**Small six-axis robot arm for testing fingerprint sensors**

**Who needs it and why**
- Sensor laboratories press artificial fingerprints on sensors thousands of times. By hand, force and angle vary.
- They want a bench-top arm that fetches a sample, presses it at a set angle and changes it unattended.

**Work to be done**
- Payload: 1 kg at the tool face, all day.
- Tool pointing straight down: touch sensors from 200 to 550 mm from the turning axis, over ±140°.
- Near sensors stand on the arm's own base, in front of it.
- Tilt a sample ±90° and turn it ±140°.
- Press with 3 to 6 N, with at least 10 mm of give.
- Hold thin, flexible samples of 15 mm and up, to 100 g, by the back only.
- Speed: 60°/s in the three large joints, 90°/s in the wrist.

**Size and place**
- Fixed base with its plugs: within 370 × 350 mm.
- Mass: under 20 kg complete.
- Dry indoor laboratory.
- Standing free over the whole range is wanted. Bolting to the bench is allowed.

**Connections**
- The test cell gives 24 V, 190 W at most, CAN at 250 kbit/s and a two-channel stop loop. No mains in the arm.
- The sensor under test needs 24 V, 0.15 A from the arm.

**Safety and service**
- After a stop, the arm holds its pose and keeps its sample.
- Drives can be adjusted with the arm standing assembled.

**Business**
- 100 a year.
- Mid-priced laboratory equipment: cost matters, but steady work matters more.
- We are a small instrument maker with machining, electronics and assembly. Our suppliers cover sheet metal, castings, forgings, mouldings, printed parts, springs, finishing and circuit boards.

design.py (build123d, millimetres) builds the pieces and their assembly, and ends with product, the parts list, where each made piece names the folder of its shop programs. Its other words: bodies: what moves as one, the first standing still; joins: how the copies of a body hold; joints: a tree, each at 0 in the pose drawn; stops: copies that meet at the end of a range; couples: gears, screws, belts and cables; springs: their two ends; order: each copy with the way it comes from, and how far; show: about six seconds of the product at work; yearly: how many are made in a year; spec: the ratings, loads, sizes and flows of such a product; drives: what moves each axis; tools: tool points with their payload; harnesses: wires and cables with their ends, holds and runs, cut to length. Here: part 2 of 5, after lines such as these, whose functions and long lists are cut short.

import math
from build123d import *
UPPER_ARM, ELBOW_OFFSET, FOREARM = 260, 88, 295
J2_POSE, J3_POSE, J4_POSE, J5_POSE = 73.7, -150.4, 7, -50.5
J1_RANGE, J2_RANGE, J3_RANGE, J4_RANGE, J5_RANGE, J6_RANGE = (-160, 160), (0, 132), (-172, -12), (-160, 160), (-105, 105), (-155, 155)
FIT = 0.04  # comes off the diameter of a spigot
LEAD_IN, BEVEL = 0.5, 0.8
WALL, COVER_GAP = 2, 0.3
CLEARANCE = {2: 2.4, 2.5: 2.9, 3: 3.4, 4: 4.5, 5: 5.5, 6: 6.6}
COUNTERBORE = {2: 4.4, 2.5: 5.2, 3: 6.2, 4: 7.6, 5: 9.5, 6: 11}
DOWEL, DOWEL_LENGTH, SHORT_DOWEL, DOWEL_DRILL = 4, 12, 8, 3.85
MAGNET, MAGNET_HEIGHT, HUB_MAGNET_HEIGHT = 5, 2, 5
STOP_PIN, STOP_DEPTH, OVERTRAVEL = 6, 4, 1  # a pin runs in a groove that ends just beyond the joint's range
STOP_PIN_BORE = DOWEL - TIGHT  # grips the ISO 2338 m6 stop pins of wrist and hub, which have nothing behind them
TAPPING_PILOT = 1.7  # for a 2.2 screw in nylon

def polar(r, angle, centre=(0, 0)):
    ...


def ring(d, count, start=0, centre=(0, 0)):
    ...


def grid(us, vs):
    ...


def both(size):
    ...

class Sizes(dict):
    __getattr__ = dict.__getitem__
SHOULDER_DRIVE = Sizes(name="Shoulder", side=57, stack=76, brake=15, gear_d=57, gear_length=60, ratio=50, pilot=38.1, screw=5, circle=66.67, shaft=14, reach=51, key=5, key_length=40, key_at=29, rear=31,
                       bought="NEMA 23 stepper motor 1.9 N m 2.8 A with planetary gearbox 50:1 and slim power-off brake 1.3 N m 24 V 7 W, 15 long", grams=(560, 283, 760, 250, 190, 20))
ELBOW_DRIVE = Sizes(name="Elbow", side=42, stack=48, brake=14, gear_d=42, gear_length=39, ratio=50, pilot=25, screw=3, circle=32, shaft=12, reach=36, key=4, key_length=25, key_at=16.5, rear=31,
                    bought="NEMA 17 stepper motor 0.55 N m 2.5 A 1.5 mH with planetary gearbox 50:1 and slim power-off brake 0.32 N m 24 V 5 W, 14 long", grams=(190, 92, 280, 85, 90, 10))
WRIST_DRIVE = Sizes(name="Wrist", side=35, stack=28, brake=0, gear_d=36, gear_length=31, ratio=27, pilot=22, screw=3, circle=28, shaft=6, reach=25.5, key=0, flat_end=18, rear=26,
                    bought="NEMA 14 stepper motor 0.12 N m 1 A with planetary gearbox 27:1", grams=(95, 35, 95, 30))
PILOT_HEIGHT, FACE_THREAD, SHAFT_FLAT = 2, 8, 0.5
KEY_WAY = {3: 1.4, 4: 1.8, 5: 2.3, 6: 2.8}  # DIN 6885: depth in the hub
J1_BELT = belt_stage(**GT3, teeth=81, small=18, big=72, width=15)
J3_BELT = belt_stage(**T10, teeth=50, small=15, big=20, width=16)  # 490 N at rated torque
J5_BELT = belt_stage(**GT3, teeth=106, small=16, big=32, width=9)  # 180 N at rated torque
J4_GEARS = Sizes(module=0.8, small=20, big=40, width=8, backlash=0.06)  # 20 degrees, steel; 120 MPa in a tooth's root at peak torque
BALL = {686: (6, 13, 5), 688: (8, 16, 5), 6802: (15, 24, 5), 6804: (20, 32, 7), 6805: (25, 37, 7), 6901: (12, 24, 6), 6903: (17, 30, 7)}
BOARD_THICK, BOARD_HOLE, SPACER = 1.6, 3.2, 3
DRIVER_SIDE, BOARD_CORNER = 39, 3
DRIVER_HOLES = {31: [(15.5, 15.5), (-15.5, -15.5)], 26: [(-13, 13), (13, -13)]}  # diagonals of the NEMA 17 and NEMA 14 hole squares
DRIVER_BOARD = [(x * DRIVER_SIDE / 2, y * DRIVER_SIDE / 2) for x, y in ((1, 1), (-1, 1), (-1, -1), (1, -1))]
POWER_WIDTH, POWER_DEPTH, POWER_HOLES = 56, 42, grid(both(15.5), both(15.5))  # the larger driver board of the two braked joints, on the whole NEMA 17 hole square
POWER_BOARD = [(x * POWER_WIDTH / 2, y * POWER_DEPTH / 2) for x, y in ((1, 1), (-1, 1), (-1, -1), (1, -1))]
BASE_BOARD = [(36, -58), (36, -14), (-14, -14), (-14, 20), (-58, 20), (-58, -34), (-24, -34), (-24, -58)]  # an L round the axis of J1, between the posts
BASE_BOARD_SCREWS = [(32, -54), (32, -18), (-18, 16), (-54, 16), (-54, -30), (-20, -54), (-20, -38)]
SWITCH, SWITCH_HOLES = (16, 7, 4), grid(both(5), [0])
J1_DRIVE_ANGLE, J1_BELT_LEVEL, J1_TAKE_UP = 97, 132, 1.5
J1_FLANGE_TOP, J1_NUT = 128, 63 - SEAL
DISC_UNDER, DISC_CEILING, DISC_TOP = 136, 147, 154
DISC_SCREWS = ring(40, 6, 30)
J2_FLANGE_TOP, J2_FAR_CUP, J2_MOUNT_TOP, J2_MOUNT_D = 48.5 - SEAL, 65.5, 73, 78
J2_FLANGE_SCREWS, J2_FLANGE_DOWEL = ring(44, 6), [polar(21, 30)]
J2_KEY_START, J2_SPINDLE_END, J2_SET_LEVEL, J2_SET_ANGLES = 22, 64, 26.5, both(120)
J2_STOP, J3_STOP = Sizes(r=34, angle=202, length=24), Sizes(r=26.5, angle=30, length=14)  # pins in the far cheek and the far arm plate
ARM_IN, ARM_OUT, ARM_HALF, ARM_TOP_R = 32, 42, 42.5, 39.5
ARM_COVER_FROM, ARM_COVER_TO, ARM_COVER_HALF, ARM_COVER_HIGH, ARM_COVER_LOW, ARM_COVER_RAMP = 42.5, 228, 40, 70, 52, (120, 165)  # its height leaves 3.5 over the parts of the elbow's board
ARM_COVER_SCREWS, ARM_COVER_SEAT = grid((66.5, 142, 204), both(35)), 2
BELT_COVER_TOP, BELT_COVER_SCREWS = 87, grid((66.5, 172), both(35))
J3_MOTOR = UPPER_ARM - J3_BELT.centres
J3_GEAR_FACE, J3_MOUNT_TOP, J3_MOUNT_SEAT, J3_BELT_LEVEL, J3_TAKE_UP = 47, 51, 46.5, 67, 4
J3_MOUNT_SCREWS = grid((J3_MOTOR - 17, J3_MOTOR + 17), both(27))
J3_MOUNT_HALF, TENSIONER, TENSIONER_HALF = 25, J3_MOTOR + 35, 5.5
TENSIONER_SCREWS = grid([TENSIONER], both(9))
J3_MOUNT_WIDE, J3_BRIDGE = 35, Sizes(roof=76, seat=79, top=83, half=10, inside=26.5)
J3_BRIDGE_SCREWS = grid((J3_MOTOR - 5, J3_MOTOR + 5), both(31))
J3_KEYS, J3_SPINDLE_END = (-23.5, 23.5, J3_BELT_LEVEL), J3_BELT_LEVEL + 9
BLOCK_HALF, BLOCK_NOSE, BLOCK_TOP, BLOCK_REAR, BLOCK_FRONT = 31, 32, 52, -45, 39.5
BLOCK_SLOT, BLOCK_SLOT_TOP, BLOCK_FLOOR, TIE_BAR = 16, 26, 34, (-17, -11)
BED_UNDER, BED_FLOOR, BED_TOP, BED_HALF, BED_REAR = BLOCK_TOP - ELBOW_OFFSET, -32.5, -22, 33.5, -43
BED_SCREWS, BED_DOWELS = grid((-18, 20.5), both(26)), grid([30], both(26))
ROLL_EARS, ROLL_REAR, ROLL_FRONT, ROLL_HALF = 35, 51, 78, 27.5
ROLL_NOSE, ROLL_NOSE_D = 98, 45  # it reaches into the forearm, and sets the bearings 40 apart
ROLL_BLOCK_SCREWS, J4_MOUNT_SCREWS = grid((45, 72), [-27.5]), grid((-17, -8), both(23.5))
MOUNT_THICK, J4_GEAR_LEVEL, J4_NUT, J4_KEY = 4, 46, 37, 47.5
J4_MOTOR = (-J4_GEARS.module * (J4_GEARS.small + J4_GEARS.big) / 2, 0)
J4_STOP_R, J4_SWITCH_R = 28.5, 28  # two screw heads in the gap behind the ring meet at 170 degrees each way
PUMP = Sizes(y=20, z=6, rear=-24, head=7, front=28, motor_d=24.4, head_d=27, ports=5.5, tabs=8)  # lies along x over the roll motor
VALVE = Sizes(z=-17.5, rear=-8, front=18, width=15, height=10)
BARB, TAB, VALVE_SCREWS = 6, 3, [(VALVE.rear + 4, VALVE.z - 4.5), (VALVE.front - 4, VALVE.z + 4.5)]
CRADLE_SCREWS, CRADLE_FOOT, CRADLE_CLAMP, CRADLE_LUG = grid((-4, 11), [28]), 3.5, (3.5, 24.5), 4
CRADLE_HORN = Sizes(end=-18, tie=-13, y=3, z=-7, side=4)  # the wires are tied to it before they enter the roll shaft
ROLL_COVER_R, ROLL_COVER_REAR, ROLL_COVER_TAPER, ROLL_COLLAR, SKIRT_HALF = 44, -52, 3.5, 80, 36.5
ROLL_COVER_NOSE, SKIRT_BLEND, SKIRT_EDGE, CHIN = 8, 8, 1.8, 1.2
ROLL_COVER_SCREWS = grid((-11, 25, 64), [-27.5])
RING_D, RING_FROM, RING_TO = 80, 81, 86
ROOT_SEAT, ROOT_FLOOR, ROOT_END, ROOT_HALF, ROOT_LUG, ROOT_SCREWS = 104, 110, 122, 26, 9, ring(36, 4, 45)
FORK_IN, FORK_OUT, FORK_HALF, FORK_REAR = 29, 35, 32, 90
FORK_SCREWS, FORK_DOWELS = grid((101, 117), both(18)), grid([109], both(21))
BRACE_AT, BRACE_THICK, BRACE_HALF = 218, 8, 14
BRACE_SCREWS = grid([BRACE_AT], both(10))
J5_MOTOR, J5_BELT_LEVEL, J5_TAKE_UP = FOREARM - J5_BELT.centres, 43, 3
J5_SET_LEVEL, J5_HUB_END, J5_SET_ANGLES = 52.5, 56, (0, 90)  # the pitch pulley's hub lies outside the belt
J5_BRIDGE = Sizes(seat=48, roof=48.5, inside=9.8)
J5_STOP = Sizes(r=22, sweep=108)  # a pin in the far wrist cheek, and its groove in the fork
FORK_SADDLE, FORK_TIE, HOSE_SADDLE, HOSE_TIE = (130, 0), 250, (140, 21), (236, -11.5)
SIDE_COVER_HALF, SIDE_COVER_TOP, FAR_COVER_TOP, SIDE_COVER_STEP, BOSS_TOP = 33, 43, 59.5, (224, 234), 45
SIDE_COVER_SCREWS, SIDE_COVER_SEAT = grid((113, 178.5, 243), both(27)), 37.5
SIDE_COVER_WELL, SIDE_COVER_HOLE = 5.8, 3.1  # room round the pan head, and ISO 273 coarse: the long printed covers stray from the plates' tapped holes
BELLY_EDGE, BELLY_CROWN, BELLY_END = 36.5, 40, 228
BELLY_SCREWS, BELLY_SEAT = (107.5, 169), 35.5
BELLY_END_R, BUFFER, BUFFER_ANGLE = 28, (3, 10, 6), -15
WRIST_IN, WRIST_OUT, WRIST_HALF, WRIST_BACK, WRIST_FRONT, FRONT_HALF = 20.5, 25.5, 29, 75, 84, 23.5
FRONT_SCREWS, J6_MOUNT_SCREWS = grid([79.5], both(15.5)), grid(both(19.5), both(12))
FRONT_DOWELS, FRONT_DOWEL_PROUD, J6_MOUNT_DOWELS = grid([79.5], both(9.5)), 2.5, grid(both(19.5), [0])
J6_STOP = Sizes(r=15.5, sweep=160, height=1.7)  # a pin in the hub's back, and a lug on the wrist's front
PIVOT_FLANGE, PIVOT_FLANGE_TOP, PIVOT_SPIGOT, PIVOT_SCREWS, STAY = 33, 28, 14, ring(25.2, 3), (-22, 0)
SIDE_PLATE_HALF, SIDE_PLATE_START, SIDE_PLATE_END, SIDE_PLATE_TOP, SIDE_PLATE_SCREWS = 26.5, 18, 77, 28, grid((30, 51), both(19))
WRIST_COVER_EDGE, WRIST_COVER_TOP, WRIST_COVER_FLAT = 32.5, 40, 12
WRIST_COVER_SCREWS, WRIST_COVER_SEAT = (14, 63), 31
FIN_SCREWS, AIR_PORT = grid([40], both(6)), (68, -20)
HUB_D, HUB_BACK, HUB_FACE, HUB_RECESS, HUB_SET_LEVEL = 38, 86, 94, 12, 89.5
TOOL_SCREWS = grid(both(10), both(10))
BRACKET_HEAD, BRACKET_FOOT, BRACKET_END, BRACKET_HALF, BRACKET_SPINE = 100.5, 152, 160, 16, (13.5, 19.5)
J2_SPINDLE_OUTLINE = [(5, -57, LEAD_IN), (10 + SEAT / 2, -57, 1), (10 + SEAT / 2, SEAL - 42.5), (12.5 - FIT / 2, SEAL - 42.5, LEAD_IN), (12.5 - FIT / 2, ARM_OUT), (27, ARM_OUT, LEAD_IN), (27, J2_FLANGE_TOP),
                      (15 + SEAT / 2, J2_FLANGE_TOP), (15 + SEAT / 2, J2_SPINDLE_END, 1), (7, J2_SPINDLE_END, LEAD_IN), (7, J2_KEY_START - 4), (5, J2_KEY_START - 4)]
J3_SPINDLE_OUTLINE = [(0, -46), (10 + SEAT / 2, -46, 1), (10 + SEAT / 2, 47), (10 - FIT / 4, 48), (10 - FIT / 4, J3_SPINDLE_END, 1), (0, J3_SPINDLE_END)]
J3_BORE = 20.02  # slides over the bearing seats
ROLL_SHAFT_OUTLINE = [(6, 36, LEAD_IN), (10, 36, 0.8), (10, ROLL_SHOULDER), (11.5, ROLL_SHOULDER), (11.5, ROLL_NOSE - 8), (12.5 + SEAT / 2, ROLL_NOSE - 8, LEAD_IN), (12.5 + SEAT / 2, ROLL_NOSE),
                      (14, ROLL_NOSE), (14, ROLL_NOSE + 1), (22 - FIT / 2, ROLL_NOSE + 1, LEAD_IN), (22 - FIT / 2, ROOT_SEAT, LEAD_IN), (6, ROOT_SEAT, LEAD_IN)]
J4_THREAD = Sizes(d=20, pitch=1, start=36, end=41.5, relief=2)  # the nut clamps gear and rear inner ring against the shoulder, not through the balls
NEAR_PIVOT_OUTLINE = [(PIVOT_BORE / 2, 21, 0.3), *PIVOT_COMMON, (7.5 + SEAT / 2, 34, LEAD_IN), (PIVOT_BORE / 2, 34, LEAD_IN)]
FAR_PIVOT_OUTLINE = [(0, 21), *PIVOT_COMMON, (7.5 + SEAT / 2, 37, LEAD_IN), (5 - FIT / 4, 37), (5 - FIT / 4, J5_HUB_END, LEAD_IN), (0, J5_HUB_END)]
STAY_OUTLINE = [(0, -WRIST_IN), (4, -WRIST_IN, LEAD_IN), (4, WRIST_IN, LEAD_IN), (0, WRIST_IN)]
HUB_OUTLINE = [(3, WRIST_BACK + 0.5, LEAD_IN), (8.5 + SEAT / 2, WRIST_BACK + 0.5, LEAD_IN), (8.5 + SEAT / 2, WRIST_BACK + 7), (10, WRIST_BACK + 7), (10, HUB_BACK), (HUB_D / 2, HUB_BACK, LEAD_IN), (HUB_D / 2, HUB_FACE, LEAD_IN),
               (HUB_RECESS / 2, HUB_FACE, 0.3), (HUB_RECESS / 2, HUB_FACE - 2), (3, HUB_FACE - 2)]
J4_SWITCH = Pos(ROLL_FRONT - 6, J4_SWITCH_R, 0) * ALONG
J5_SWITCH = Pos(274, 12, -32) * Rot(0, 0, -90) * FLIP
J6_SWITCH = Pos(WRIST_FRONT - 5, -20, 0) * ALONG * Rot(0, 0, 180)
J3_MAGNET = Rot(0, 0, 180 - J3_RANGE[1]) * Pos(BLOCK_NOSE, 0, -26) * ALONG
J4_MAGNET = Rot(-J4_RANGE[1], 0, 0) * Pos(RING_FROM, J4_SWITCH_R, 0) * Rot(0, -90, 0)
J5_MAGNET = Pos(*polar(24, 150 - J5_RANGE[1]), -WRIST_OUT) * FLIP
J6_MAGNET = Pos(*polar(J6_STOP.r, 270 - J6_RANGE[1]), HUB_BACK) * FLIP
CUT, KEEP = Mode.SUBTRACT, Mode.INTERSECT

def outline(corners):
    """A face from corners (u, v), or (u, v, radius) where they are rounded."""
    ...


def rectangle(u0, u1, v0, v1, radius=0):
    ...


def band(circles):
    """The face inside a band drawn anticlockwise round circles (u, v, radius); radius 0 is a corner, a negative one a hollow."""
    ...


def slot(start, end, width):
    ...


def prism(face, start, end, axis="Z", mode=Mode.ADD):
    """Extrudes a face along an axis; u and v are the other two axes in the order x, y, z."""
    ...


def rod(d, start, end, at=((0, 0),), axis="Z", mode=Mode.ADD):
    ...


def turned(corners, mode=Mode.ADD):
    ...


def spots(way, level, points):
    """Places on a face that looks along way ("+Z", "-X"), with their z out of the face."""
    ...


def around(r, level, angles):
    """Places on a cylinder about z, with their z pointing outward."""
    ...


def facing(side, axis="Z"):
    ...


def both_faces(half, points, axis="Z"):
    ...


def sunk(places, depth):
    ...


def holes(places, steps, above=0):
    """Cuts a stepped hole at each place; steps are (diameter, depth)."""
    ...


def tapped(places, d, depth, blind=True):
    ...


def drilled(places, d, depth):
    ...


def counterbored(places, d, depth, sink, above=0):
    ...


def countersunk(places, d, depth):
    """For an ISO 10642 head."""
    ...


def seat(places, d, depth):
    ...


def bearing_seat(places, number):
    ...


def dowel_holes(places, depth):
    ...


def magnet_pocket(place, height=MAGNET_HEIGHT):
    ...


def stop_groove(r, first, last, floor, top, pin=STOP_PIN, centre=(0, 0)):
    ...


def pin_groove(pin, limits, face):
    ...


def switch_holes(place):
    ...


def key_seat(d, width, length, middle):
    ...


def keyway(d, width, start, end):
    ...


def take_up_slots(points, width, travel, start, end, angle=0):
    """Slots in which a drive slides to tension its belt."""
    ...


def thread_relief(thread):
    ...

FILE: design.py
def make_shoulder_spindle(broached=True):  # the key bears 82 MPa at rated torque, and two set screws take out its play
    with BuildPart() as spindle:
        turned(J2_SPINDLE_OUTLINE)
        if broached:
            keyway(SHOULDER_DRIVE.shaft, SHOULDER_DRIVE.key, J2_KEY_START, J2_SPINDLE_END)
        drilled(around(12.5, J2_KEY_START, [0]), 5.5, 9)  # chip room at the end of the keyway
        tapped(around(12.5, J2_SET_LEVEL, J2_SET_ANGLES), 5, 6.5, blind=False)
        counterbored(spots("+Z", J2_FLANGE_TOP, J2_FLANGE_SCREWS), 4, J2_FLANGE_TOP - ARM_OUT, 4)
        seat(spots("+Z", J2_FLANGE_TOP, J2_FLANGE_DOWEL), DOWEL, J2_FLANGE_TOP - ARM_OUT)
    return spindle.part


J3_MOTOR_SCREWS = ring(ELBOW_DRIVE.circle, 4, 45, (J3_MOTOR, 0))


def make_elbow_mount():
    with BuildPart() as mount:
        prism(rectangle(J3_MOTOR - J3_MOUNT_HALF, J3_MOTOR + J3_MOUNT_HALF, *both(J3_MOUNT_WIDE), 6), ARM_OUT, J3_MOUNT_TOP)
        seat(spots("-Z", ARM_OUT, [(J3_MOTOR, 0)]), ELBOW_DRIVE.gear_d + 1, J3_GEAR_FACE - ARM_OUT)
        seat(spots("-Z", J3_GEAR_FACE, [(J3_MOTOR, 0)]), ELBOW_DRIVE.pilot, PILOT_HEIGHT + 0.2)
        rod(ELBOW_DRIVE.pilot - 5, J3_GEAR_FACE, J3_MOUNT_TOP, [(J3_MOTOR, 0)], mode=CUT)
        countersunk(spots("+Z", J3_MOUNT_TOP, J3_MOTOR_SCREWS), 3, MOUNT_THICK)
        take_up_slots(J3_MOUNT_SCREWS, CLEARANCE[4], J3_TAKE_UP, ARM_OUT, J3_MOUNT_TOP)
        take_up_slots(J3_MOUNT_SCREWS, COUNTERBORE[4], J3_TAKE_UP, J3_MOUNT_SEAT, J3_MOUNT_TOP)
        tapped(spots("+Z", J3_MOUNT_TOP, J3_BRIDGE_SCREWS), 3, J3_MOUNT_TOP - ARM_OUT, blind=False)
    return mount.part


def make_elbow_bridge():  # carries the free end of the pinion's shaft, which locates it
    b = J3_BRIDGE
    with BuildPart() as bridge:
        side = [(b.half - 3, 3 - J3_MOUNT_WIDE, 3), (0, 0, 16), (b.half - 3, J3_MOUNT_WIDE - 3, 3)]
        prism(band([(J3_MOTOR + s * u, s * v, radius) for s in (1, -1) for u, v, radius in side]), J3_MOUNT_TOP, b.top)
        prism(rectangle(0, UPPER_ARM, *both(b.inside)), J3_MOUNT_TOP, b.roof, mode=CUT)
        bearing_seat(spots("+Z", b.top, [(J3_MOTOR, 0)]), 6901)
        rod(21, b.roof, b.top, [(J3_MOTOR, 0)], mode=CUT)
        counterbored(spots("+Z", b.top, J3_BRIDGE_SCREWS), 3, b.top - J3_MOUNT_TOP, b.top - b.seat)
    return bridge.part


def make_tension_block():  # its push screw draws the elbow's belt tight
    thick = J3_MOUNT_TOP - ARM_OUT
    with BuildPart() as block:
        prism(rectangle(TENSIONER - TENSIONER_HALF, TENSIONER + TENSIONER_HALF, *both(15), 2), ARM_OUT, J3_MOUNT_TOP)
        counterbored(spots("+Z", J3_MOUNT_TOP, TENSIONER_SCREWS), 4, thick, J3_MOUNT_TOP - J3_MOUNT_SEAT)
        tapped(spots("+X", TENSIONER + TENSIONER_HALF, [(0, J3_MOUNT_SEAT)]), 4, 2 * TENSIONER_HALF, blind=False)
    return block.part


def arm_cover_hump(inset):
    """The raised part of the arm's cover: high over the motor, a ramp, low toward the elbow, bevelled all round."""
    half, start, end = ARM_COVER_HALF - inset, 55 + inset, ARM_COVER_TO - inset
    high, low = inset - ARM_COVER_HIGH, inset - ARM_COVER_LOW
    with BuildPart() as hump:
        prism(outline([(start, 15 - half, 12 - inset), (101, -half, 40), (end, -half, 12 - inset), (end, half, 12 - inset), (101, half, 40), (start, half - 15, 12 - inset)]), inset - ARM_OUT, -2 * ARM_OUT)
        prism(outline([(0, high), (ARM_COVER_RAMP[0], high, 12), (ARM_COVER_RAMP[1], low, 6), (UPPER_ARM, low), (UPPER_ARM, 0), (0, 0)]), *both(ARM_HALF), "Y", KEEP)
        tops = [f for f in hump.faces() if f.normal_at().Z < -0.5]
        chamfer([e for f in tops for e in f.edges() if abs(e.center().Y) > 1 or not start + 1 < e.center().X < end - 1], 8 - 0.5 * inset)
    return hump.part


def screw_wells(places, d, seat_depth, height):
    """Holes for screws that sit low in a cover; places lie on the cover's seating face."""
    counterbored(sunk(places, -seat_depth - 1), d, seat_depth + 1, 1, height)


def make_arm_cover():
    with BuildPart() as room:
        add(arm_cover_hump(WALL))
        rod(8.5, 0, -ARM_COVER_HIGH, ARM_COVER_SCREWS, mode=CUT)
    with BuildPart() as cover:
        prism(rectangle(ARM_COVER_FROM, ARM_COVER_RAMP[0], *both(ARM_COVER_HALF), 12), -ARM_OUT, -ARM_OUT - 4)
        add(arm_cover_hump(0))
        add(room.part, mode=CUT)
        screw_wells(spots("-Z", -ARM_OUT, ARM_COVER_SCREWS), 2.5, ARM_COVER_SEAT, ARM_COVER_HIGH - ARM_OUT)
    return cover.part


def belt_cover_body(inset):
    with BuildPart() as body:
        prism(band([(68, 28, 12 - inset), (68, -28, 12 - inset), (UPPER_ARM, 0, ARM_TOP_R - inset)]), ARM_OUT - inset, BELT_COVER_TOP - inset)
        fillet(body.edges().group_by(Axis.Z)[-1], 6 - inset)
    return body.part


def make_belt_cover():
    with BuildPart() as room:
        add(belt_cover_body(WALL))
        rod(8.5, 0, BELT_COVER_TOP, BELT_COVER_SCREWS, mode=CUT)
    with BuildPart() as cover:
        add(belt_cover_body(0))
        add(room.part, mode=CUT)
        screw_wells(spots("+Z", ARM_OUT, BELT_COVER_SCREWS), 2.5, ARM_COVER_SEAT, BELT_COVER_TOP - ARM_OUT)
    return cover.part


# ---- Elbow
def make_elbow_spindle():
    with BuildPart() as spindle:
        turned(J3_SPINDLE_OUTLINE)
        for middle in J3_KEYS:
            key_seat(20, 6, 14, middle)
    return spindle.part


J3_SET_SCREW = spots("-Y", -BLOCK_NOSE, [(0, J3_KEYS[1])])


def make_elbow_block(broached=True):
    with BuildPart() as block:
        prism(band([(0, 0, BLOCK_NOSE), (BLOCK_FRONT, BLOCK_TOP, 0), (BLOCK_REAR, BLOCK_TOP, 0)]), *both(BLOCK_HALF))
        chamfer(block.faces().filter_by(Axis.Z).edges(), BEVEL)
        seat(both_faces(BLOCK_HALF, [(0, 0)]), J3_BORE, BLOCK_HALF)
        if broached:
            prism(rectangle(*both(3), -10 - KEY_WAY[6], 0), *both(BLOCK_HALF), mode=CUT)  # keyway
        prism(rectangle(*both(50), *both(BLOCK_SLOT)), -BLOCK_NOSE, BLOCK_SLOT_TOP, "Y", CUT)  # slot for the wires
        prism(rectangle(-39, 35.5, *both(20.5), 4.5), 43, BLOCK_TOP, "Y", CUT)  # room for the roll motor, its board and its plugs
        prism(rectangle(-39, 30, *both(20.5), 4.5), BLOCK_FLOOR, BLOCK_TOP, "Y", CUT)
        prism(rectangle(-39, -24, *both(28), 4.5), BLOCK_FLOOR, BLOCK_TOP, "Y", CUT)
        for start, end in ((-33, TIE_BAR[0]), (TIE_BAR[1], 28)):
            prism(rectangle(start, end, *both(BLOCK_SLOT - 1), 4.5), BLOCK_SLOT_TOP, BLOCK_FLOOR, "Y", CUT)
        tapped(spots("+Y", BLOCK_TOP, BED_SCREWS), 4, 12)
        dowel_holes(spots("+Y", BLOCK_TOP, BED_DOWELS), DOWEL_LENGTH / 2)
        pin_groove(J3_STOP, J3_RANGE, BLOCK_HALF)
        holes(J3_SET_SCREW, [(CLEARANCE[5], 0), (CLEARANCE[5], 10), (5, 10), (5, BLOCK_NOSE - 9)])
        magnet_pocket(J3_MAGNET)
    return block.part


def make_roll_bed():
    thick = BED_TOP - BED_UNDER
    with BuildPart() as bed:
        prism(rectangle(BED_REAR, ROLL_FRONT, *both(BED_HALF), 3), BED_UNDER, BED_TOP, "Y")
        prism(rectangle(ROLL_EARS, 2 * ROLL_FRONT, *both(ROLL_HALF + 0.05), 3.5), BED_FLOOR, BED_TOP, "Y", CUT)  # locates the roll block
        prism(rectangle(-39.5, ROLL_EARS + 3.5, *both(19.5), 3.5), BED_UNDER, BED_TOP, "Y", CUT)
        prism(rectangle(-39.5, -24, *both(30), 3.5), BED_UNDER, BED_TOP, "Y", CUT)
        prism(rectangle(0, ROLL_REAR + 1, *both(11), 3.5), BED_UNDER + 1.5, BED_TOP, "Y", CUT)
        counterbored(spots("+Y", BED_TOP, BED_SCREWS), 4, thick, 4)
        dowel_holes(spots("-Y", BED_UNDER, BED_DOWELS), DOWEL_LENGTH / 2 + 0.5)
        tapped(spots("+Y", BED_TOP, CRADLE_SCREWS), 3, 7)
        countersunk(both_faces(BED_HALF, ROLL_BLOCK_SCREWS), 4, BED_HALF - ROLL_HALF)
        tapped(both_faces(BED_HALF, ROLL_COVER_SCREWS[:2]), 2.5, 5.5)
        tapped(both_faces(BED_HALF, ROLL_COVER_SCREWS[2:]), 2.5, BED_HALF - ROLL_HALF, blind=False)
    return bed.part


def make_roll_block(front_holes=True):
    with BuildPart() as block:
        crest = [(J4_SWITCH_R - 2, z, 6) for z in both(6)]
        prism(band([(0, 0, ROLL_HALF), *crest, (0, 0, ROLL_HALF), (BED_FLOOR, ROLL_HALF, 0), (BED_FLOOR, -ROLL_HALF, 0)]), ROLL_EARS, ROLL_FRONT, "X")
        rod(ROLL_NOSE_D, ROLL_FRONT, ROLL_NOSE, axis="X")
        prism(rectangle(*both(40), *both(19)), ROLL_EARS, ROLL_REAR, "X", CUT)  # room for the gears between two ears
        prism(rectangle(-3, 40, *both(40)), ROLL_EARS, ROLL_REAR, "X", CUT)
        prism(rectangle(-40, BED_TOP + 0.5, *both(40)), ROLL_EARS, ROLL_EARS + 4, "X", CUT)
        prism(rectangle(J4_SWITCH_R - 4, 40, *both(40)), J4_SWITCH.position.X, ROLL_FRONT, "X", CUT)
        bearing_seat(spots("+X", ROLL_NOSE, [(0, 0)]), 6805)
        bearing_seat(spots("-X", ROLL_REAR, [(0, 0)]), 6804)
        bearing_seat(spots("-X", ROLL_REAR, [J4_MOTOR]), 686)
        drilled(spots("-X", ROLL_REAR, [J4_MOTOR]), 10, BALL[686][2] + 1)
        rod(29.5, ROLL_REAR, ROLL_NOSE, axis="X", mode=CUT)
        rod(34, ROLL_NOSE - 9, ROLL_NOSE, axis="X", mode=CUT)
        tapped(spots("-X", ROLL_EARS, J4_MOUNT_SCREWS), 3, 7)
        tapped(both_faces(ROLL_HALF, ROLL_BLOCK_SCREWS), 4, 8.5)
        if front_holes:
            tapped(spots("+X", ROLL_FRONT, [(-J4_STOP_R, 0)]), 2.5, 6)
            tapped(switch_holes(J4_SWITCH), 2, 5)
    return block.part


J4_MOTOR_SCREWS = ring(WRIST_DRIVE.circle, 4, 45, J4_MOTOR)


def wrist_gearbox_seat(face, centre):
    """Pilot and screws of a wrist gearbox that bears on the face at x."""
    seat(spots("-X", face, [centre]), WRIST_DRIVE.pilot, MOUNT_THICK)
    countersunk(spots("+X", face + MOUNT_THICK, ring(WRIST_DRIVE.circle, 4, 45, centre)), 3, MOUNT_THICK)


def make_roll_mount():
    face, low, waist = ROLL_EARS - MOUNT_THICK, J4_MOTOR[0] - 17, BED_TOP + 1
    with BuildPart() as mount:
        prism(outline([(low, -16, 6), (waist, -16, 3.5), (waist, -ROLL_HALF, 2), (-3.5, -ROLL_HALF, 2), (-3.5, ROLL_HALF, 2), (waist, ROLL_HALF, 2), (waist, 16, 3.5), (low, 16, 6)]), face, ROLL_EARS, "X")
        rod(19, face, ROLL_EARS, axis="X", mode=CUT)
        wrist_gearbox_seat(face, J4_MOTOR)
        drilled(spots("-X", face, J4_MOUNT_SCREWS), CLEARANCE[3], MOUNT_THICK)
    return mount.part


def make_pump_cradle():  # a slit ring for the pump and a shelf for the valve, on a leg that stands on the bed's far rail
    rear, shelf = VALVE.rear, PUMP.y - VALVE.height / 2
    with BuildPart() as cradle:
        prism(rectangle(rear, 15.5, 19.5, 33, 2), BED_TOP, BED_TOP + CRADLE_FOOT, "Y")
        prism(rectangle(BED_TOP, PUMP.y - 1, 19.5, 24.5), rear, PUMP.head, "X")
        rod(PUMP.motor_d + 5, rear, PUMP.head, [(PUMP.y, PUMP.z)], "X")
        prism(rectangle(PUMP.y - 8, PUMP.y + CRADLE_LUG, 17, 28, 1), 0, PUMP.head, "X")
        prism(rectangle(shelf - 7, shelf, VALVE.z - VALVE.width / 2 - 1, -2), rear, PUMP.head, "X")
        prism(rectangle(shelf - 7, shelf, VALVE.z - VALVE.width / 2 - 1, VALVE.z + VALVE.width / 2 + 1), rear, VALVE.front, "X")
        h = CRADLE_HORN
        prism(outline([(h.end, h.y), (0, h.y), (0, shelf - 6), (rear, shelf - 6), (rear, h.y + h.side), (h.end + 2, h.y + h.side), (h.end + 2, h.y + h.side + 1), (h.end, h.y + h.side + 1)]),
              h.z - h.side / 2, h.z + h.side / 2)
        rod(PUMP.motor_d + 0.2, rear, PUMP.head, [(PUMP.y, PUMP.z)], "X", CUT)
        prism(rectangle(PUMP.y - 1, PUMP.y + 1, PUMP.z, 30), rear, PUMP.head, "X", CUT)
        holes(spots("+Y", PUMP.y + CRADLE_LUG, [CRADLE_CLAMP]), [(CLEARANCE[2], 0), (CLEARANCE[2], CRADLE_LUG), (TAPPING_PILOT, CRADLE_LUG), (TAPPING_PILOT, 10.5)])
        drilled(spots("+Y", shelf, VALVE_SCREWS), TAPPING_PILOT, 7)
        drilled(spots("+Y", BED_TOP + CRADLE_FOOT, CRADLE_SCREWS), CLEARANCE[3], CRADLE_FOOT)
    return cradle.part


def roll_cover_section(r, half, edge=0):
    """A circle that blends into a flat skirt on each side."""
    with BuildSketch() as section:
        Circle(r)
        add(rectangle(BED_UNDER, 0, *both(half), edge))
        add(rectangle(-2 * r, BED_UNDER, *both(r)), mode=CUT)
        fillet(section.vertices().filter_by_position(Axis.X, BED_UNDER + edge + 1, -1), SKIRT_BLEND)
    return section.face()


def roll_cover_body(inset):
    r, rear, front, half = ROLL_COVER_R - inset, ROLL_COVER_REAR + inset, ROLL_FRONT - inset, SKIRT_HALF - inset
    edge, dome = 0 if inset else SKIRT_EDGE, 4.8 - inset
    full, nose = roll_cover_section(r, half, edge), roll_cover_section(r - ROLL_COVER_TAPER, half - 0.8, edge)
    with BuildPart() as body:
        prism(roll_cover_section(r, half), rear, rear + 5, "X")
        fillet(body.edges().group_by(Axis.X)[0].sort_by(Axis.Y)[1:], dome)
        prism(full, rear + 5, front - ROLL_COVER_NOSE, "X")
        loft([Plane.YZ.offset(front - ROLL_COVER_NOSE) * full, Plane.YZ.offset(front) * nose], ruled=True)
        prism(outline([(rear, BED_UNDER), (rear + 6, BED_UNDER), (rear, BED_UNDER + 13)]), *both(r), mode=CUT)
    return body.part


def make_roll_cover():
    mouth = BED_HALF + 0.2
    with BuildPart() as cover:
        add(roll_cover_body(0))
        add(roll_cover_body(SKIRT_HALF - mouth), mode=CUT)
        rod(2 * (ROLL_COVER_R - ROLL_COVER_TAPER), ROLL_FRONT, ROLL_COLLAR, axis="X")
        prism(band([(0, 0, mouth), (-50, mouth, 0), (-50, -mouth, 0)]), 0, ROLL_COLLAR, "X", CUT)
        for side in (-1, 1):
            screw_wells(spots(facing(side), side * BED_HALF, ROLL_COVER_SCREWS), 2.5, WALL, 5)
    return cover.part

def make_roll_chin():  # carries the cover and its collar on round the underside; a piece of its own, so that the cover lifts off
    low = BED_UNDER - CHIN
    with BuildPart() as chin:
        prism(rectangle(low, BED_TOP - 1, *both(BED_HALF)), BLOCK_FRONT + COVER_GAP, ROLL_FRONT + CHIN, "X")
        fillet(chin.edges().group_by(Axis.Y)[0].sort_by(Axis.X)[-1], CHIN)
        rod(2 * (ROLL_COVER_R - ROLL_COVER_TAPER), ROLL_FRONT, ROLL_COLLAR, axis="X")
        prism(rectangle(-ROLL_COVER_R, BED_TOP / 2, *both(BED_HALF)), 0, ROLL_COLLAR, "X", KEEP)
        prism(rectangle(BED_UNDER, 0, *both(ROLL_COVER_R)), 0, ROLL_FRONT, "X", CUT)
        rod(2 * BED_HALF, ROLL_FRONT, ROLL_COLLAR, axis="X", mode=CUT)
    return chin.part


# ---- Forearm
def make_roll_shaft():
    with BuildPart() as shaft:
        turned(ROLL_SHAFT_OUTLINE)
        thread_relief(J4_THREAD)
        key_seat(20, 3, 6, J4_KEY)
        tapped(spots("+Z", ROOT_SEAT, ROOT_SCREWS), 4, 5, blind=False)
    return shaft.part


def make_forearm_root(stop_hole=True):
    with BuildPart() as root:
        rod(RING_D, RING_FROM, RING_TO, axis="X")  # the bright ring
        prism(rectangle(*both(ROOT_HALF), *both(FORK_IN), 2), RING_TO, ROOT_END, "X")
        prism(rectangle(*both(30), *both(FORK_IN - ROOT_LUG)), ROOT_FLOOR, ROOT_END, "X", CUT)
        seat(spots("-X", RING_FROM, [(0, 0)]), ROLL_NOSE_D + 2, ROOT_SEAT - 4 - RING_FROM)
        seat(spots("-X", ROOT_SEAT - 4, [(0, 0)]), 44, 4)
        seat(spots("+X", ROOT_FLOOR, [(0, 0)]), 20, ROOT_FLOOR - ROOT_SEAT)
        drilled(spots("+X", ROOT_FLOOR, ROOT_SCREWS), CLEARANCE[4], ROOT_FLOOR - ROOT_SEAT)
        tapped(both_faces(FORK_IN, FORK_SCREWS[:2]), 4, 7)
        tapped(both_faces(FORK_IN, FORK_SCREWS[2:]), 4, ROOT_LUG, blind=False)
        dowel_holes(both_faces(FORK_IN, FORK_DOWELS), DOWEL_LENGTH / 2)
        if stop_hole:
            tapped(spots("-X", RING_FROM, [(J4_STOP_R, 0)]), 2.5, RING_TO - RING_FROM, blind=False)
        magnet_pocket(J4_MAGNET)
    return root.part


def fork_outline(gap=0):
    half = FORK_HALF
    return band([(FOREARM, 0, half), (103 - gap, half, 0), (FORK_REAR - gap, 17 + gap, 0), (FORK_REAR - gap, -17 - gap, 0), (103 - gap, -half, 0)])


def fork_edges(side):
    return both_faces(FORK_HALF, grid(BELLY_SCREWS, [side * (FORK_IN + FORK_OUT) / 2]), "Y")


def fork_plate_blank(side):
    out, thick = facing(side), FORK_OUT - FORK_IN
    prism(fork_outline(), side * FORK_IN, side * FORK_OUT)
    bearing_seat(spots(facing(-side), side * FORK_IN, [(FOREARM, 0)]), 6802)
    drilled(spots(out, side * FORK_OUT, [(FOREARM, 0)]), 21, thick)
    countersunk(spots(out, side * FORK_OUT, FORK_SCREWS), 4, thick)
    seat(spots(facing(-side), side * FORK_IN, FORK_DOWELS), DOWEL, thick)
    countersunk(spots(out, side * FORK_OUT, BRACE_SCREWS), 3, thick)
    tapped(spots(out, side * FORK_OUT, SIDE_COVER_SCREWS), 2.5, thick, blind=False)
    tapped(fork_edges(side), 2.5, 5.5)


def make_near_fork_plate():  # only its edge shows
    floor = J5_SWITCH.position.Z
    with BuildPart() as plate:
        fork_plate_blank(-1)
        prism(rectangle(134, 212, *both(23), 6.5), -FORK_IN, -FORK_OUT, mode=CUT)
        hose_bay = [(223, -5.5, 3.5), (226, -18, 3.5), (246, -18, 3.5), (268, -5.5, 3.5)]
        prism(outline([(205, -5.5), *hose_bay, (280, -5.5, 3.5), (280, 22, 3.5), (254, 22, 3.5), (226, 5.5), (205, 5.5)]), floor, -FORK_OUT, mode=CUT)  # way for wires, hose and homing switch
        drilled(spots("-Z", floor, grid([FORK_TIE], both(3.5))), 3.2, 3)
        drilled(spots("-Z", floor, [(HOSE_TIE[0], HOSE_TIE[1] + y) for y in both(3.5)]), 3.2, 3)
        tapped(switch_holes(J5_SWITCH), 2, 3, blind=False)
        tapped(spots("+Z", -FORK_IN, [FORK_SADDLE]), 3, FORK_OUT - FORK_IN, blind=False)
    return plate.part


J5_MOTOR_SCREWS = ring(WRIST_DRIVE.circle, 4, 135, (J5_MOTOR, 0))  # the first two also hold the bridge


def make_far_fork_plate():
    floor = FORK_IN + PILOT_HEIGHT + 0.2
    with BuildPart() as plate:
        fork_plate_blank(1)
        take_up_slots([(J5_MOTOR, 0)], WRIST_DRIVE.pilot + 0.2, J5_TAKE_UP, FORK_IN, floor)  # blind, so that the screws bear on whole metal
        for side in (-1, 1):
            prism(rectangle(J5_MOTOR + side * 10 - 4.5, J5_MOTOR + side * 10 + 4.5, *both(13), 3.1), FORK_IN, floor, mode=CUT)
        take_up_slots([(J5_MOTOR, 0)], 15, J5_TAKE_UP, FORK_IN, FORK_OUT)
        take_up_slots(J5_MOTOR_SCREWS, CLEARANCE[3], J5_TAKE_UP, FORK_IN, FORK_OUT)
        stop_groove(J5_STOP.r, *both(J5_STOP.sweep - math.degrees(0.5 / J5_STOP.r)), FORK_IN, FORK_IN + STOP_DEPTH, DOWEL, (FOREARM, 0))
        tapped(spots("-Z", FORK_IN, [HOSE_SADDLE]), 3, FORK_OUT - FORK_IN, blind=False)
    return plate.part


def make_pitch_bridge():  # carries the free end of the pinion's shaft, and slides with the gearbox
    b, (upper, lower) = J5_BRIDGE, J5_MOTOR_SCREWS[:2]
    top = FORK_IN + WRIST_DRIVE.reach
    with BuildPart() as bridge:
        prism(band([(J5_MOTOR, 0, 9), (J5_MOTOR + 2, 12, 3), (*upper, 5), (*lower, 5), (J5_MOTOR + 2, -12, 3)]), FORK_OUT, top)
        prism(slot((J5_MOTOR, 0), (FOREARM, 0), 2 * b.inside), FORK_OUT, b.roof, mode=CUT)
        bearing_seat(spots("+Z", top, [(J5_MOTOR, 0)]), 686)
        rod(11, b.roof, top, [(J5_MOTOR, 0)], mode=CUT)
        counterbored(spots("+Z", top, [upper, lower]), 3, top - FORK_OUT, top - b.seat)
    return bridge.part


def make_fork_brace():
    with BuildPart() as brace:
        prism(rectangle(*both(BRACE_HALF), *both(FORK_IN)), *both(BRACE_THICK / 2), "X")
        prism(slot((0, -10), (0, 10), 16), *both(BRACE_THICK), "X", CUT)
        tapped(both_faces(FORK_IN, [(0, y) for _, y in BRACE_SCREWS]), 3, 8)
    return brace.part


def root_cone(inset):
    """All four covers of the forearm taper down to the ring."""
    r = RING_D / 2 + 1 - inset * 1.35
    revolve(outline([(RING_TO - 1, 0), (2 * FOREARM, 0), (2 * FOREARM, r + 25.5), (RING_TO + 28, r + 25.5), (RING_TO - 1, r - 1)]), Axis.X, mode=KEEP)


def side_cover_body(side, inset):
    top, flat = (SIDE_COVER_TOP, 20) if side < 0 else (FAR_COVER_TOP, 23)
    half, top = SIDE_COVER_HALF - inset, side * (top - inset)
    edge = [(half, side * (FORK_OUT - inset)), (half, side * (FORK_OUT + 3 - inset / 2), 2), (flat - inset / 2, top, 8)]
    with BuildPart() as body:
        prism(outline(edge + [(-c[0], *c[1:]) for c in edge[::-1]]), RING_TO + COVER_GAP - inset, FOREARM, "X")
        revolve(Plane.YZ.offset(FOREARM) * outline([(0, edge[0][1]), *edge, (0, top)]), Axis((FOREARM, 0, 0), (0, 0, -1)), 180)
        root_cone(inset)
        if side < 0:
            prism(outline([(SIDE_COVER_STEP[0] - 10, top - 1.5), (2 * FOREARM, top - 1.5), (2 * FOREARM, top + 1.5), (SIDE_COVER_STEP[1], top + 1.5)]), *both(half), "Y", CUT)
            boss = outline([(0, top + 1.6), (18, top + 1.6), (14.5 - inset / 2, top + 1.3, 5), (11 - inset / 2, inset - BOSS_TOP, 3), (0, inset - BOSS_TOP)])
            revolve(Plane.YZ.offset(FOREARM) * boss, Axis((FOREARM, 0, 0), (0, 0, 1)))
    return body.part


def side_cover(side):
    with BuildPart() as room:
        add(side_cover_body(side, 1.8))
        rod(9, 0, side * FAR_COVER_TOP, SIDE_COVER_SCREWS, mode=CUT)
    with BuildPart() as cover:
        add(side_cover_body(side, 0))
        add(room.part, mode=CUT)
        holes(spots(facing(side), side * SIDE_COVER_SEAT, SIDE_COVER_SCREWS), [(SIDE_COVER_WELL, 0), (SIDE_COVER_HOLE, 0), (SIDE_COVER_HOLE, SIDE_COVER_SEAT - FORK_OUT)], FAR_COVER_TOP - FORK_OUT)
    return cover.part


def make_near_side_cover():
    return side_cover(-1)


def make_far_side_cover():  # deeper, for the belt
    return side_cover(1)


def belly_body(inset):
    half, crown, edge = FORK_OUT - COVER_GAP, BELLY_CROWN - inset, BELLY_EDGE - inset
    with BuildSketch() as section:
        with BuildLine():
            ThreePointArc((edge, -half), (crown, 0), (edge, half))
            Polyline((edge, half), (0.15 - inset, half), (0.15 - inset, -half), (edge, -half))
        make_face()
    with BuildPart() as body:
        prism(section.face(), RING_TO + COVER_GAP - inset, BELLY_END + 1, "X")
        prism(outline([(0, -5), (BELLY_END - inset, -5), (BELLY_END - inset, crown + 0.5, BELLY_END_R - inset), (0, crown + 0.5)]), *both(FORK_IN - 0.5 if inset else FORK_OUT), mode=KEEP)
        root_cone(inset)
    return body.part


def make_belly_cover():
    with BuildPart() as cover:
        add(belly_body(0))
        add(belly_body(WALL), mode=CUT)
        prism(rectangle(0, ROOT_END, *both(22 + COVER_GAP)), *both(FORK_OUT), mode=CUT)
        prism(rectangle(*both(ROOT_HALF + COVER_GAP), *both(FORK_IN + COVER_GAP), 2), 0, ROOT_END, "X", CUT)
        for side in (-1, 1):
            prism(fork_outline(COVER_GAP), side * (FORK_IN - 0.5), side * FORK_OUT, mode=CUT)
        screw_wells(spots("+Y", FORK_HALF, grid(BELLY_SCREWS, both((FORK_IN + FORK_OUT) / 2))), 2.5, BELLY_SEAT - FORK_HALF, 5)
    return cover.part


# ---- Wrist
def wrist_outline(gap=0):
    return band([(0, 0, WRIST_HALF), (64, 20 - WRIST_HALF, 20), (WRIST_FRONT - 2 + gap, -21 - gap, 2), (WRIST_FRONT - 2 + gap, 21 + gap, 2), (64, WRIST_HALF - 20, 20)])


WRIST_EDGES = both_faces(WRIST_HALF, grid(WRIST_COVER_SCREWS, [-(WRIST_IN + WRIST_OUT) / 2]), "Y")


def make_wrist_cheek():
    thick = WRIST_OUT - WRIST_IN
    with BuildPart() as cheek:  # the same piece serves both sides
        prism(wrist_outline(), -WRIST_IN, -WRIST_OUT)
        seat(spots("-Z", -WRIST_OUT, [(0, 0)]), PIVOT_SPIGOT, thick)
        tapped(spots("-Z", -WRIST_OUT, PIVOT_SCREWS), 3, thick, blind=False)
        tapped(spots("-Z", -WRIST_OUT, SIDE_PLATE_SCREWS), 2.5, thick, blind=False)
        seat(spots("-Z", -WRIST_OUT, [(J5_STOP.r, 0)]), STOP_PIN_BORE, thick)
        dowel_holes(spots("+Z", -WRIST_IN, FRONT_DOWELS), FRONT_DOWEL_PROUD)
        counterbored(spots("-Z", -WRIST_OUT, FRONT_SCREWS), 3, thick, 3)
        countersunk(spots("-Z", -WRIST_OUT, [STAY]), 3, thick)
        tapped(WRIST_EDGES, 2, 5)
        tapped(spots("-Z", -WRIST_OUT, [AIR_PORT]), 5, thick, blind=False)  # for the hose union on the far side
        magnet_pocket(J5_MAGNET)
    return cheek.part


def make_wrist_front():
    flank = 180 - J6_STOP.sweep - math.degrees(math.asin(DOWEL / 2 / J6_STOP.r))
    floor = J6_SWITCH.position.X
    with BuildPart() as front:
        prism(rectangle(*both(FRONT_HALF), *both(WRIST_IN)), WRIST_BACK, WRIST_FRONT, "X")
        prism(outline([polar(J6_STOP.r + out, side * flank - 90) for side, out in ((-1, 3), (1, 3), (1, -1.5), (-1, -1.5))]), WRIST_FRONT, WRIST_FRONT + J6_STOP.height, "X")
        bearing_seat(spots("-X", WRIST_BACK, [(0, 0)]), 6903)
        rod(26, WRIST_BACK, WRIST_FRONT, axis="X", mode=CUT)
        prism(rectangle(-WRIST_HALF, -16.2, *both(SWITCH[0] / 2 + COVER_GAP), 2.1), floor, WRIST_FRONT, "X", CUT)  # for the homing switch
        counterbored(spots("+X", WRIST_FRONT, J6_MOUNT_SCREWS), 2.5, WRIST_FRONT - WRIST_BACK, 2.5)
        tapped(switch_holes(J6_SWITCH), 2, floor - WRIST_BACK, blind=False)
        seat(spots("-X", WRIST_BACK, J6_MOUNT_DOWELS), DOWEL, WRIST_FRONT - WRIST_BACK)
        tapped(both_faces(WRIST_IN, FRONT_SCREWS), 3, 7)
        dowel_holes(both_faces(WRIST_IN, FRONT_DOWELS), SHORT_DOWEL - FRONT_DOWEL_PROUD)
    return front.part


def make_tool_mount():
    face = WRIST_BACK - MOUNT_THICK
    with BuildPart() as mount:
        prism(rectangle(*both(FRONT_HALF), *both(WRIST_IN - 0.5), 6), face, WRIST_BACK, "X")
        wrist_gearbox_seat(face, (0, 0))
        tapped(spots("+X", WRIST_BACK, J6_MOUNT_SCREWS), 2.5, MOUNT_THICK, blind=False)
        seat(spots("+X", WRIST_BACK, J6_MOUNT_DOWELS), DOWEL, MOUNT_THICK)
    return mount.part


def make_wrist_stay():
    with BuildPart() as stay:
        turned(STAY_OUTLINE)
        tapped(spots("+Z", WRIST_IN, [(0, 0)]) + spots("-Z", -WRIST_IN, [(0, 0)]), 3, 8)
    return stay.part


def make_near_pivot():  # hollow for the wires
    with BuildPart() as pivot:
        turned(NEAR_PIVOT_OUTLINE)
        countersunk(spots("+Z", PIVOT_FLANGE_TOP, PIVOT_SCREWS), 3, PIVOT_FLANGE_TOP - WRIST_OUT)
    return pivot.part


def make_far_pivot():
    with BuildPart() as pivot:
        turned(FAR_PIVOT_OUTLINE)
        countersunk(spots("+Z", PIVOT_FLANGE_TOP, PIVOT_SCREWS), 3, PIVOT_FLANGE_TOP - WRIST_OUT)
        for angle in J5_SET_ANGLES:  # flats for the pulley's set screws
            prism(Rot(0, 0, angle) * rectangle(5 - SHAFT_FLAT, 6, *both(5)), J5_SET_LEVEL - 3.5, J5_HUB_END, mode=CUT)
    return pivot.part


def make_wrist_side_plate(ports=()):
    with BuildPart() as plate:
        prism(rectangle(SIDE_PLATE_START, SIDE_PLATE_END, *both(SIDE_PLATE_HALF), 8), -WRIST_OUT, -SIDE_PLATE_TOP)
        chamfer(plate.edges().group_by(Axis.Z)[0], 0.6)
        countersunk(spots("-Z", -SIDE_PLATE_TOP, SIDE_PLATE_SCREWS), 2.5, SIDE_PLATE_TOP - WRIST_OUT)
        for d, port in ports:
            rod(d, 0, -FORK_IN, [port], mode=CUT)
    return plate.part


def make_ported_side_plate():  # for the hose union and the stop pin
    return make_wrist_side_plate([(9, AIR_PORT), (CLEARANCE[4], (J5_STOP.r, 0))])


def wrist_cover_body(inset):
    def side_view(half, z):
        return Pos(0, 0, z) * band([(0, 0, half), (60, 28 - half, 28), (WRIST_FRONT - inset * 0.75, 7.5 - half, 0), (WRIST_FRONT - inset * 0.75, half - 7.5, 0), (60, half - 28, 28)])

    edge, top = WRIST_COVER_EDGE - inset, WRIST_COVER_TOP - inset
    with BuildPart() as body:
        prism(side_view(top, 0), *both(WRIST_COVER_FLAT))
        for side in (-1, 1):  # the crown falls away to each cheek in a parabola
            loft([side_view(top - (top - edge) * (0.2 * t + 0.8 * t * t), side * (WRIST_COVER_FLAT + t * (WRIST_OUT - WRIST_COVER_FLAT))) for t in (0, 0.5, 1)])
        if inset:
            prism(rectangle(*both(100), *both(100)), *both(WRIST_IN - COVER_GAP), mode=KEEP)
    return body.part


def wrist_cover_shell():
    add(wrist_cover_body(0))
    add(wrist_cover_body(WALL), mode=CUT)
    prism(rectangle(*both(100), 0.15, 100), *both(100), mode=KEEP)
    for side in (-1, 1):
        prism(wrist_outline(COVER_GAP), side * (WRIST_IN - COVER_GAP), side * FORK_IN, mode=CUT)
    prism(rectangle(WRIST_BACK, 100, *both(FRONT_HALF + COVER_GAP)), *both(FORK_IN), mode=CUT)
    screw_wells(spots("+Y", WRIST_HALF, grid(WRIST_COVER_SCREWS, both((WRIST_IN + WRIST_OUT) / 2))), 2, WRIST_COVER_SEAT - WRIST_HALF, 10)


def make_upper_wrist_cover():
    with BuildPart() as cover:
        wrist_cover_shell()
        drilled(spots("+Y", WRIST_COVER_TOP + 1, FIN_SCREWS), CLEARANCE[2], WALL + 2)
    return cover.part


def make_lower_wrist_cover():
    with BuildPart() as cover:
        wrist_cover_shell()
        prism(rectangle(55, 73, *both(8), 1), WRIST_HALF, WRIST_COVER_TOP + 1, "Y", CUT)  # window to the gearbox
    return cover.part


def make_wrist_fin():
    base = WRIST_COVER_TOP
    with BuildPart() as fin:
        prism(outline([(25.5, base), (53, base), (53, base + 1.5), (46.5, base + 2, 4), (41.5, base + 7, 4), (41.5, base + 14.5, 1), (38.5, base + 14.5, 1), (38.5, base + 7, 4), (32.5, base + 2, 4), (25.5, base + 1.5)]),
              *both(WRIST_COVER_FLAT - 0.5))
        drilled(spots("-Y", base, FIN_SCREWS), TAPPING_PILOT, 5.5)
    return fin.part


HUB_SET_ANGLES = (0, -90)


def make_tool_hub():
    with BuildPart() as hub:
        turned(HUB_OUTLINE)
        tapped(spots("+Z", HUB_FACE, TOOL_SCREWS), 2.5, HUB_FACE - HUB_BACK, blind=False)
        tapped(around(HUB_D / 2, HUB_SET_LEVEL, HUB_SET_ANGLES), 3, HUB_D / 2 - 2.5, blind=False)
        magnet_pocket(J6_MAGNET, HUB_MAGNET_HEIGHT)
        seat(spots("-Z", HUB_BACK, [(-J6_STOP.r, 0)]), STOP_PIN_BORE, HUB_FACE - HUB_BACK)
    return hub.part


def make_tool_bracket():
    inner, outer = BRACKET_SPINE
    with BuildPart() as bracket:
        prism(band([(0, 0, HUB_D / 2), (outer, -BRACKET_HALF, 0), (outer, BRACKET_HALF, 0)]), HUB_FACE, BRACKET_HEAD, "X")
        rod(HUB_RECESS - 0.2, HUB_FACE - 1.5, HUB_FACE, axis="X")  # pilot
        prism(rectangle(inner, outer, *both(BRACKET_HALF)), BRACKET_HEAD, BRACKET_FOOT, "X")
        prism(band([(0, 0, 12), (0, -BRACKET_HALF, 0), (outer, -BRACKET_HALF, 0), (outer, BRACKET_HALF, 0), (0, BRACKET_HALF, 0)]), BRACKET_FOOT, BRACKET_END, "X")
        prism(outline([(BRACKET_HEAD, -4), (138, inner), (BRACKET_HEAD, inner)]), *both(2))
        for side in (-1, 1):
            prism(outline([(111, inner), (BRACKET_FOOT, 0), (BRACKET_FOOT, inner)]), side * (BRACKET_HALF - 2.5), side * BRACKET_HALF)
        rod(CLEARANCE[2.5], HUB_FACE, BRACKET_HEAD, TOOL_SCREWS, "X", CUT)
        rod(8.3, BRACKET_FOOT, BRACKET_END, axis="X", mode=CUT)
        rod(5.2, BRACKET_FOOT, BRACKET_END, [p for p in TOOL_SCREWS if p[0] > 0], "X", CUT)  # ways for the driver
    return bracket.part


# ---- Boards
def bare_board(corners, screw_holes):
    with BuildPart() as board:
        prism(outline([(*corner, BOARD_CORNER) for corner in corners]), 0, BOARD_THICK)
        rod(BOARD_HOLE, 0, BOARD_THICK, screw_holes, mode=CUT)
    return board.part


def make_driver_board():
    return bare_board(DRIVER_BOARD, DRIVER_HOLES[31] + DRIVER_HOLES[26])


def make_power_driver_board():
    return bare_board(POWER_BOARD, POWER_HOLES)


def make_base_board():
    return bare_board(BASE_BOARD, BASE_BOARD_SCREWS)


# ---- Bought drives
def motor_rear(d):
    return -d.gear_length - d.stack


def drive_rear(d):
    return motor_rear(d) - d.brake


def face_screws(d):
    return spots("+Z", 0, ring(d.circle, 4, 45))


def rear_screws(d):
    return spots("-Z", drive_rear(d), grid(both(d.rear / 2), both(d.rear / 2)))


def frame_section(d):
    half, corner = d.side / 2, 0.39 * d.side
    return outline([(half, -corner), (half, corner), (corner, half), (-corner, half), (-half, corner), (-half, -corner), (-corner, -half), (corner, -half)])


def make_gearbox(d):
    with BuildPart() as gearbox:
        rod(d.gear_d, -d.gear_length, 0)
        prism(frame_section(d), -d.gear_length, 6 - d.gear_length)
        if d.circle > d.gear_d:
            prism(rectangle(*both(d.side / 2), *both(d.side / 2), 5), -10, 0)
        rod(d.pilot - FIT, 0, PILOT_HEIGHT)
        rod(0.76 * d.gear_d, -d.gear_length, -11, mode=CUT)
        rod(d.shaft + 0.1, -11, PILOT_HEIGHT, mode=CUT)
        drilled(face_screws(d), d.screw, FACE_THREAD)
    return gearbox.part


def make_carrier(d):
    """Planet carrier, planets and output shaft."""
    low, sun = 1.5 - d.gear_length, 0.1 * d.gear_d
    with BuildPart() as carrier:
        turned([(0, low + 9), (0.34 * d.gear_d, low + 9), (0.34 * d.gear_d, -11.1), (d.shaft / 2, -11.1), (d.shaft / 2, d.reach, 0.4), (0, d.reach)])
        rod(0.28 * d.gear_d - 0.4, low, low + 9, ring(2 * sun + 0.28 * d.gear_d, 3))
        if d.key:
            key_seat(d.shaft, d.key, d.key_length, d.key_at)
        else:
            prism(rectangle(d.shaft / 2 - SHAFT_FLAT, d.shaft, *both(d.shaft)), 2.5, d.flat_end, mode=CUT)
    return carrier.part


def make_stator(d):
    front, rear = -d.gear_length, motor_rear(d)
    with BuildPart() as stator:
        prism(frame_section(d), rear, front)
        rod(0.6 * d.side + 0.4, rear + 6, front - 6, mode=CUT)
        rod(8.1, rear, front, mode=CUT)
        if not d.brake:
            drilled(rear_screws(d), 3, 7)
    return stator.part


def make_rotor(d):
    """Rotor, shaft and sun wheel; the encoder's magnet is glued on its rear end."""
    with BuildPart() as rotor:
        rod(8, drive_rear(d) + 2.5, -d.gear_length)
        rod(0.6 * d.side, motor_rear(d) + 6.1, -d.gear_length - 6.1)
        rod(0.2 * d.gear_d, -d.gear_length, 10 - d.gear_length)
    return rotor.part


def make_brake(d):
    with BuildPart() as brake:
        prism(frame_section(d), drive_rear(d), motor_rear(d))
        rod(0.8 * d.side, motor_rear(d) - 4.2, motor_rear(d), mode=CUT)
        rod(10, drive_rear(d), motor_rear(d), mode=CUT)
        drilled(rear_screws(d), 3, 7)
    return brake.part


def make_brake_disc(d):
    return make_ring(8, 0.76 * d.side, 4, motor_rear(d) - 4.1)


# ---- Bought belts, pulleys and gears
def belt_point(b, s, height):
    """The point s along the belt from the far side of the big pulley, and height outside its pitch line; the small pulley lies on +x."""
    s = (s + b.teeth * b.pitch / 2) % (b.teeth * b.pitch) - b.teeth * b.pitch / 2
    wrap, run, far = b.big_r * (math.pi / 2 + b.lean), b.centres * math.cos(b.lean), abs(s)
    if far < wrap + run:
        x, y = polar(b.big_r + height, 180 - math.degrees(min(far, wrap) / b.big_r))
        x, y = polar(max(far - wrap, 0), -math.degrees(b.lean), (x, y))
    else:
        x, y = polar(b.r + height, math.degrees((b.teeth * b.pitch / 2 - far) / b.r), (b.centres, 0))
    return x, math.copysign(y, s)


def make_belt(b):
    tooth = [(-0.27, 0), (-0.13, b.depth), (0.13, b.depth), (0.27, 0)]
    with BuildPart() as belt:
        prism(band([(0, 0, b.big_r + b.back), (b.centres, 0, b.r + b.back)]), *both(b.width / 2))
        prism(outline([belt_point(b, (k + u) * b.pitch, -b.land - depth) for k in range(b.teeth) for u, depth in tooth]), *both(b.width), mode=CUT)
    return belt.part


def hub_and_bore(p):
    """The keyway or first set screw lies on +x, a second set screw on +y."""
    for d, start, end in p.get("hubs", ()):
        rod(d, start, end)
    for d, start, end in [(p.bore, -20, 20), *p.get("recesses", ())]:
        rod(d, start, end, mode=CUT)
    rod(CLEARANCE[4], *both(20), p.get("bolts", ()), mode=CUT)
    if "key" in p:
        keyway(p.bore, p.key, *both(20))
    for angle in set_screw_angles(p):
        drilled(around(40, p.screw[1], [angle]), p.screw[0], 39)


def make_pulley(p):
    """About the middle of its belt, with the first groove at p.phase."""
    b, half = p.belt, p.belt.width / 2 + 0.5
    r = p.teeth * b.pitch / (2 * math.pi) - b.land
    groove = [(-0.34, 0), (-0.2, b.depth + 0.1), (0.2, b.depth + 0.1), (0.34, 0)]
    with BuildPart() as pulley:
        prism(outline([polar(r - depth, p.phase + (k + u) * 360 / p.teeth) for k in range(p.teeth) for u, depth in groove]), *both(half))
        if p.flange:
            rod(p.flange, half, half + 1)
            rod(p.flange, -half, -half - 1)
        hub_and_bore(p)
    return pulley.part


def make_gear(p):
    """An involute spur gear about the middle of its face, with the first tooth at p.phase."""
    m, pressure = J4_GEARS.module, math.radians(20)
    r = m * p.teeth / 2
    base, root = r * math.cos(pressure), r - 1.25 * m
    radii = [max(base, root), r, r + m]

    def flank(radius, angle, side):
        roll = math.acos(base / max(radius, base))
        half = (math.pi * m - J4_GEARS.backlash) / (4 * r) + math.tan(pressure) - pressure - math.tan(roll) + roll
        return polar(radius, angle + side * math.degrees(half))

    with BuildPart() as gear:
        with BuildSketch():
            with BuildLine():
                for angle in (p.phase + k * 360 / p.teeth for k in range(p.teeth)):
                    for side in (-1, 1):
                        ThreePointArc(*(flank(radius, angle, side) for radius in radii))
                        if root < base:
                            Line(flank(root, angle, side), flank(base, angle, side))
                    RadiusArc(flank(r + m, angle, -1), flank(r + m, angle, 1), -r - m)
                    RadiusArc(flank(root, angle, 1), flank(root, angle + 360 / p.teeth, -1), -root)
            make_face()
        extrude(amount=J4_GEARS.width / 2, both=True)
        hub_and_bore(p)
    return gear.part


def set_screw_angles(p):
    return () if "screw" not in p else (0, 90) if "hubs" in p else (0,)


def small_phase(b):
    return b.teeth % 2 * 180 / b.small


# Stock pulleys and gears, ordered with these bores, keyways, hubs and holes; pinions and gears are steel. The elbow's key bears 62 MPa at rated torque.
# The set screws of every pinion and of the pitch pulley sit in a hub beside the belt, where a key reaches them with the belt on.
# One pulley of each pair has no flanges: the belt is looped round the other, and this one slides into it.
PULLEYS = {
    "Base pinion": Sizes(belt=J1_BELT, teeth=J1_BELT.small, phase=small_phase(J1_BELT), flange=21, bore=8, hubs=[(18, -14.6, -9)], screw=(4, -11.8), grams=28),
    "Base pulley": Sizes(belt=J1_BELT, teeth=J1_BELT.big, phase=J1_DRIVE_ANGLE, flange=0, bore=25, hubs=[(54, 0, DISC_CEILING - J1_BELT_LEVEL)], recesses=[(55, -20, J1_FLANGE_TOP - J1_BELT_LEVEL)],
                         bolts=DISC_SCREWS, grams=135),
    "Elbow pinion": Sizes(belt=J3_BELT, teeth=J3_BELT.small, phase=small_phase(J3_BELT) - 90, flange=0, bore=12, key=4, hubs=[(32, -15.2, 0)], screw=(4, -11.8), grams=211),
    "Elbow pulley": Sizes(belt=J3_BELT, teeth=J3_BELT.big, phase=90 - J3_POSE, flange=68, bore=20, key=6, screw=(5, 0), grams=125),
    "Pitch pinion": Sizes(belt=J5_BELT, teeth=J5_BELT.small, phase=small_phase(J5_BELT), flange=0, bore=6, hubs=[(14, -11.5, -5)], screw=(3, -8.25), grams=14),
    "Pitch pulley": Sizes(belt=J5_BELT, teeth=J5_BELT.big, phase=-J5_POSE, flange=34, bore=10, hubs=[(25, 0, J5_HUB_END - J5_BELT_LEVEL)], screw=(4, J5_SET_LEVEL - J5_BELT_LEVEL), grams=27),
}
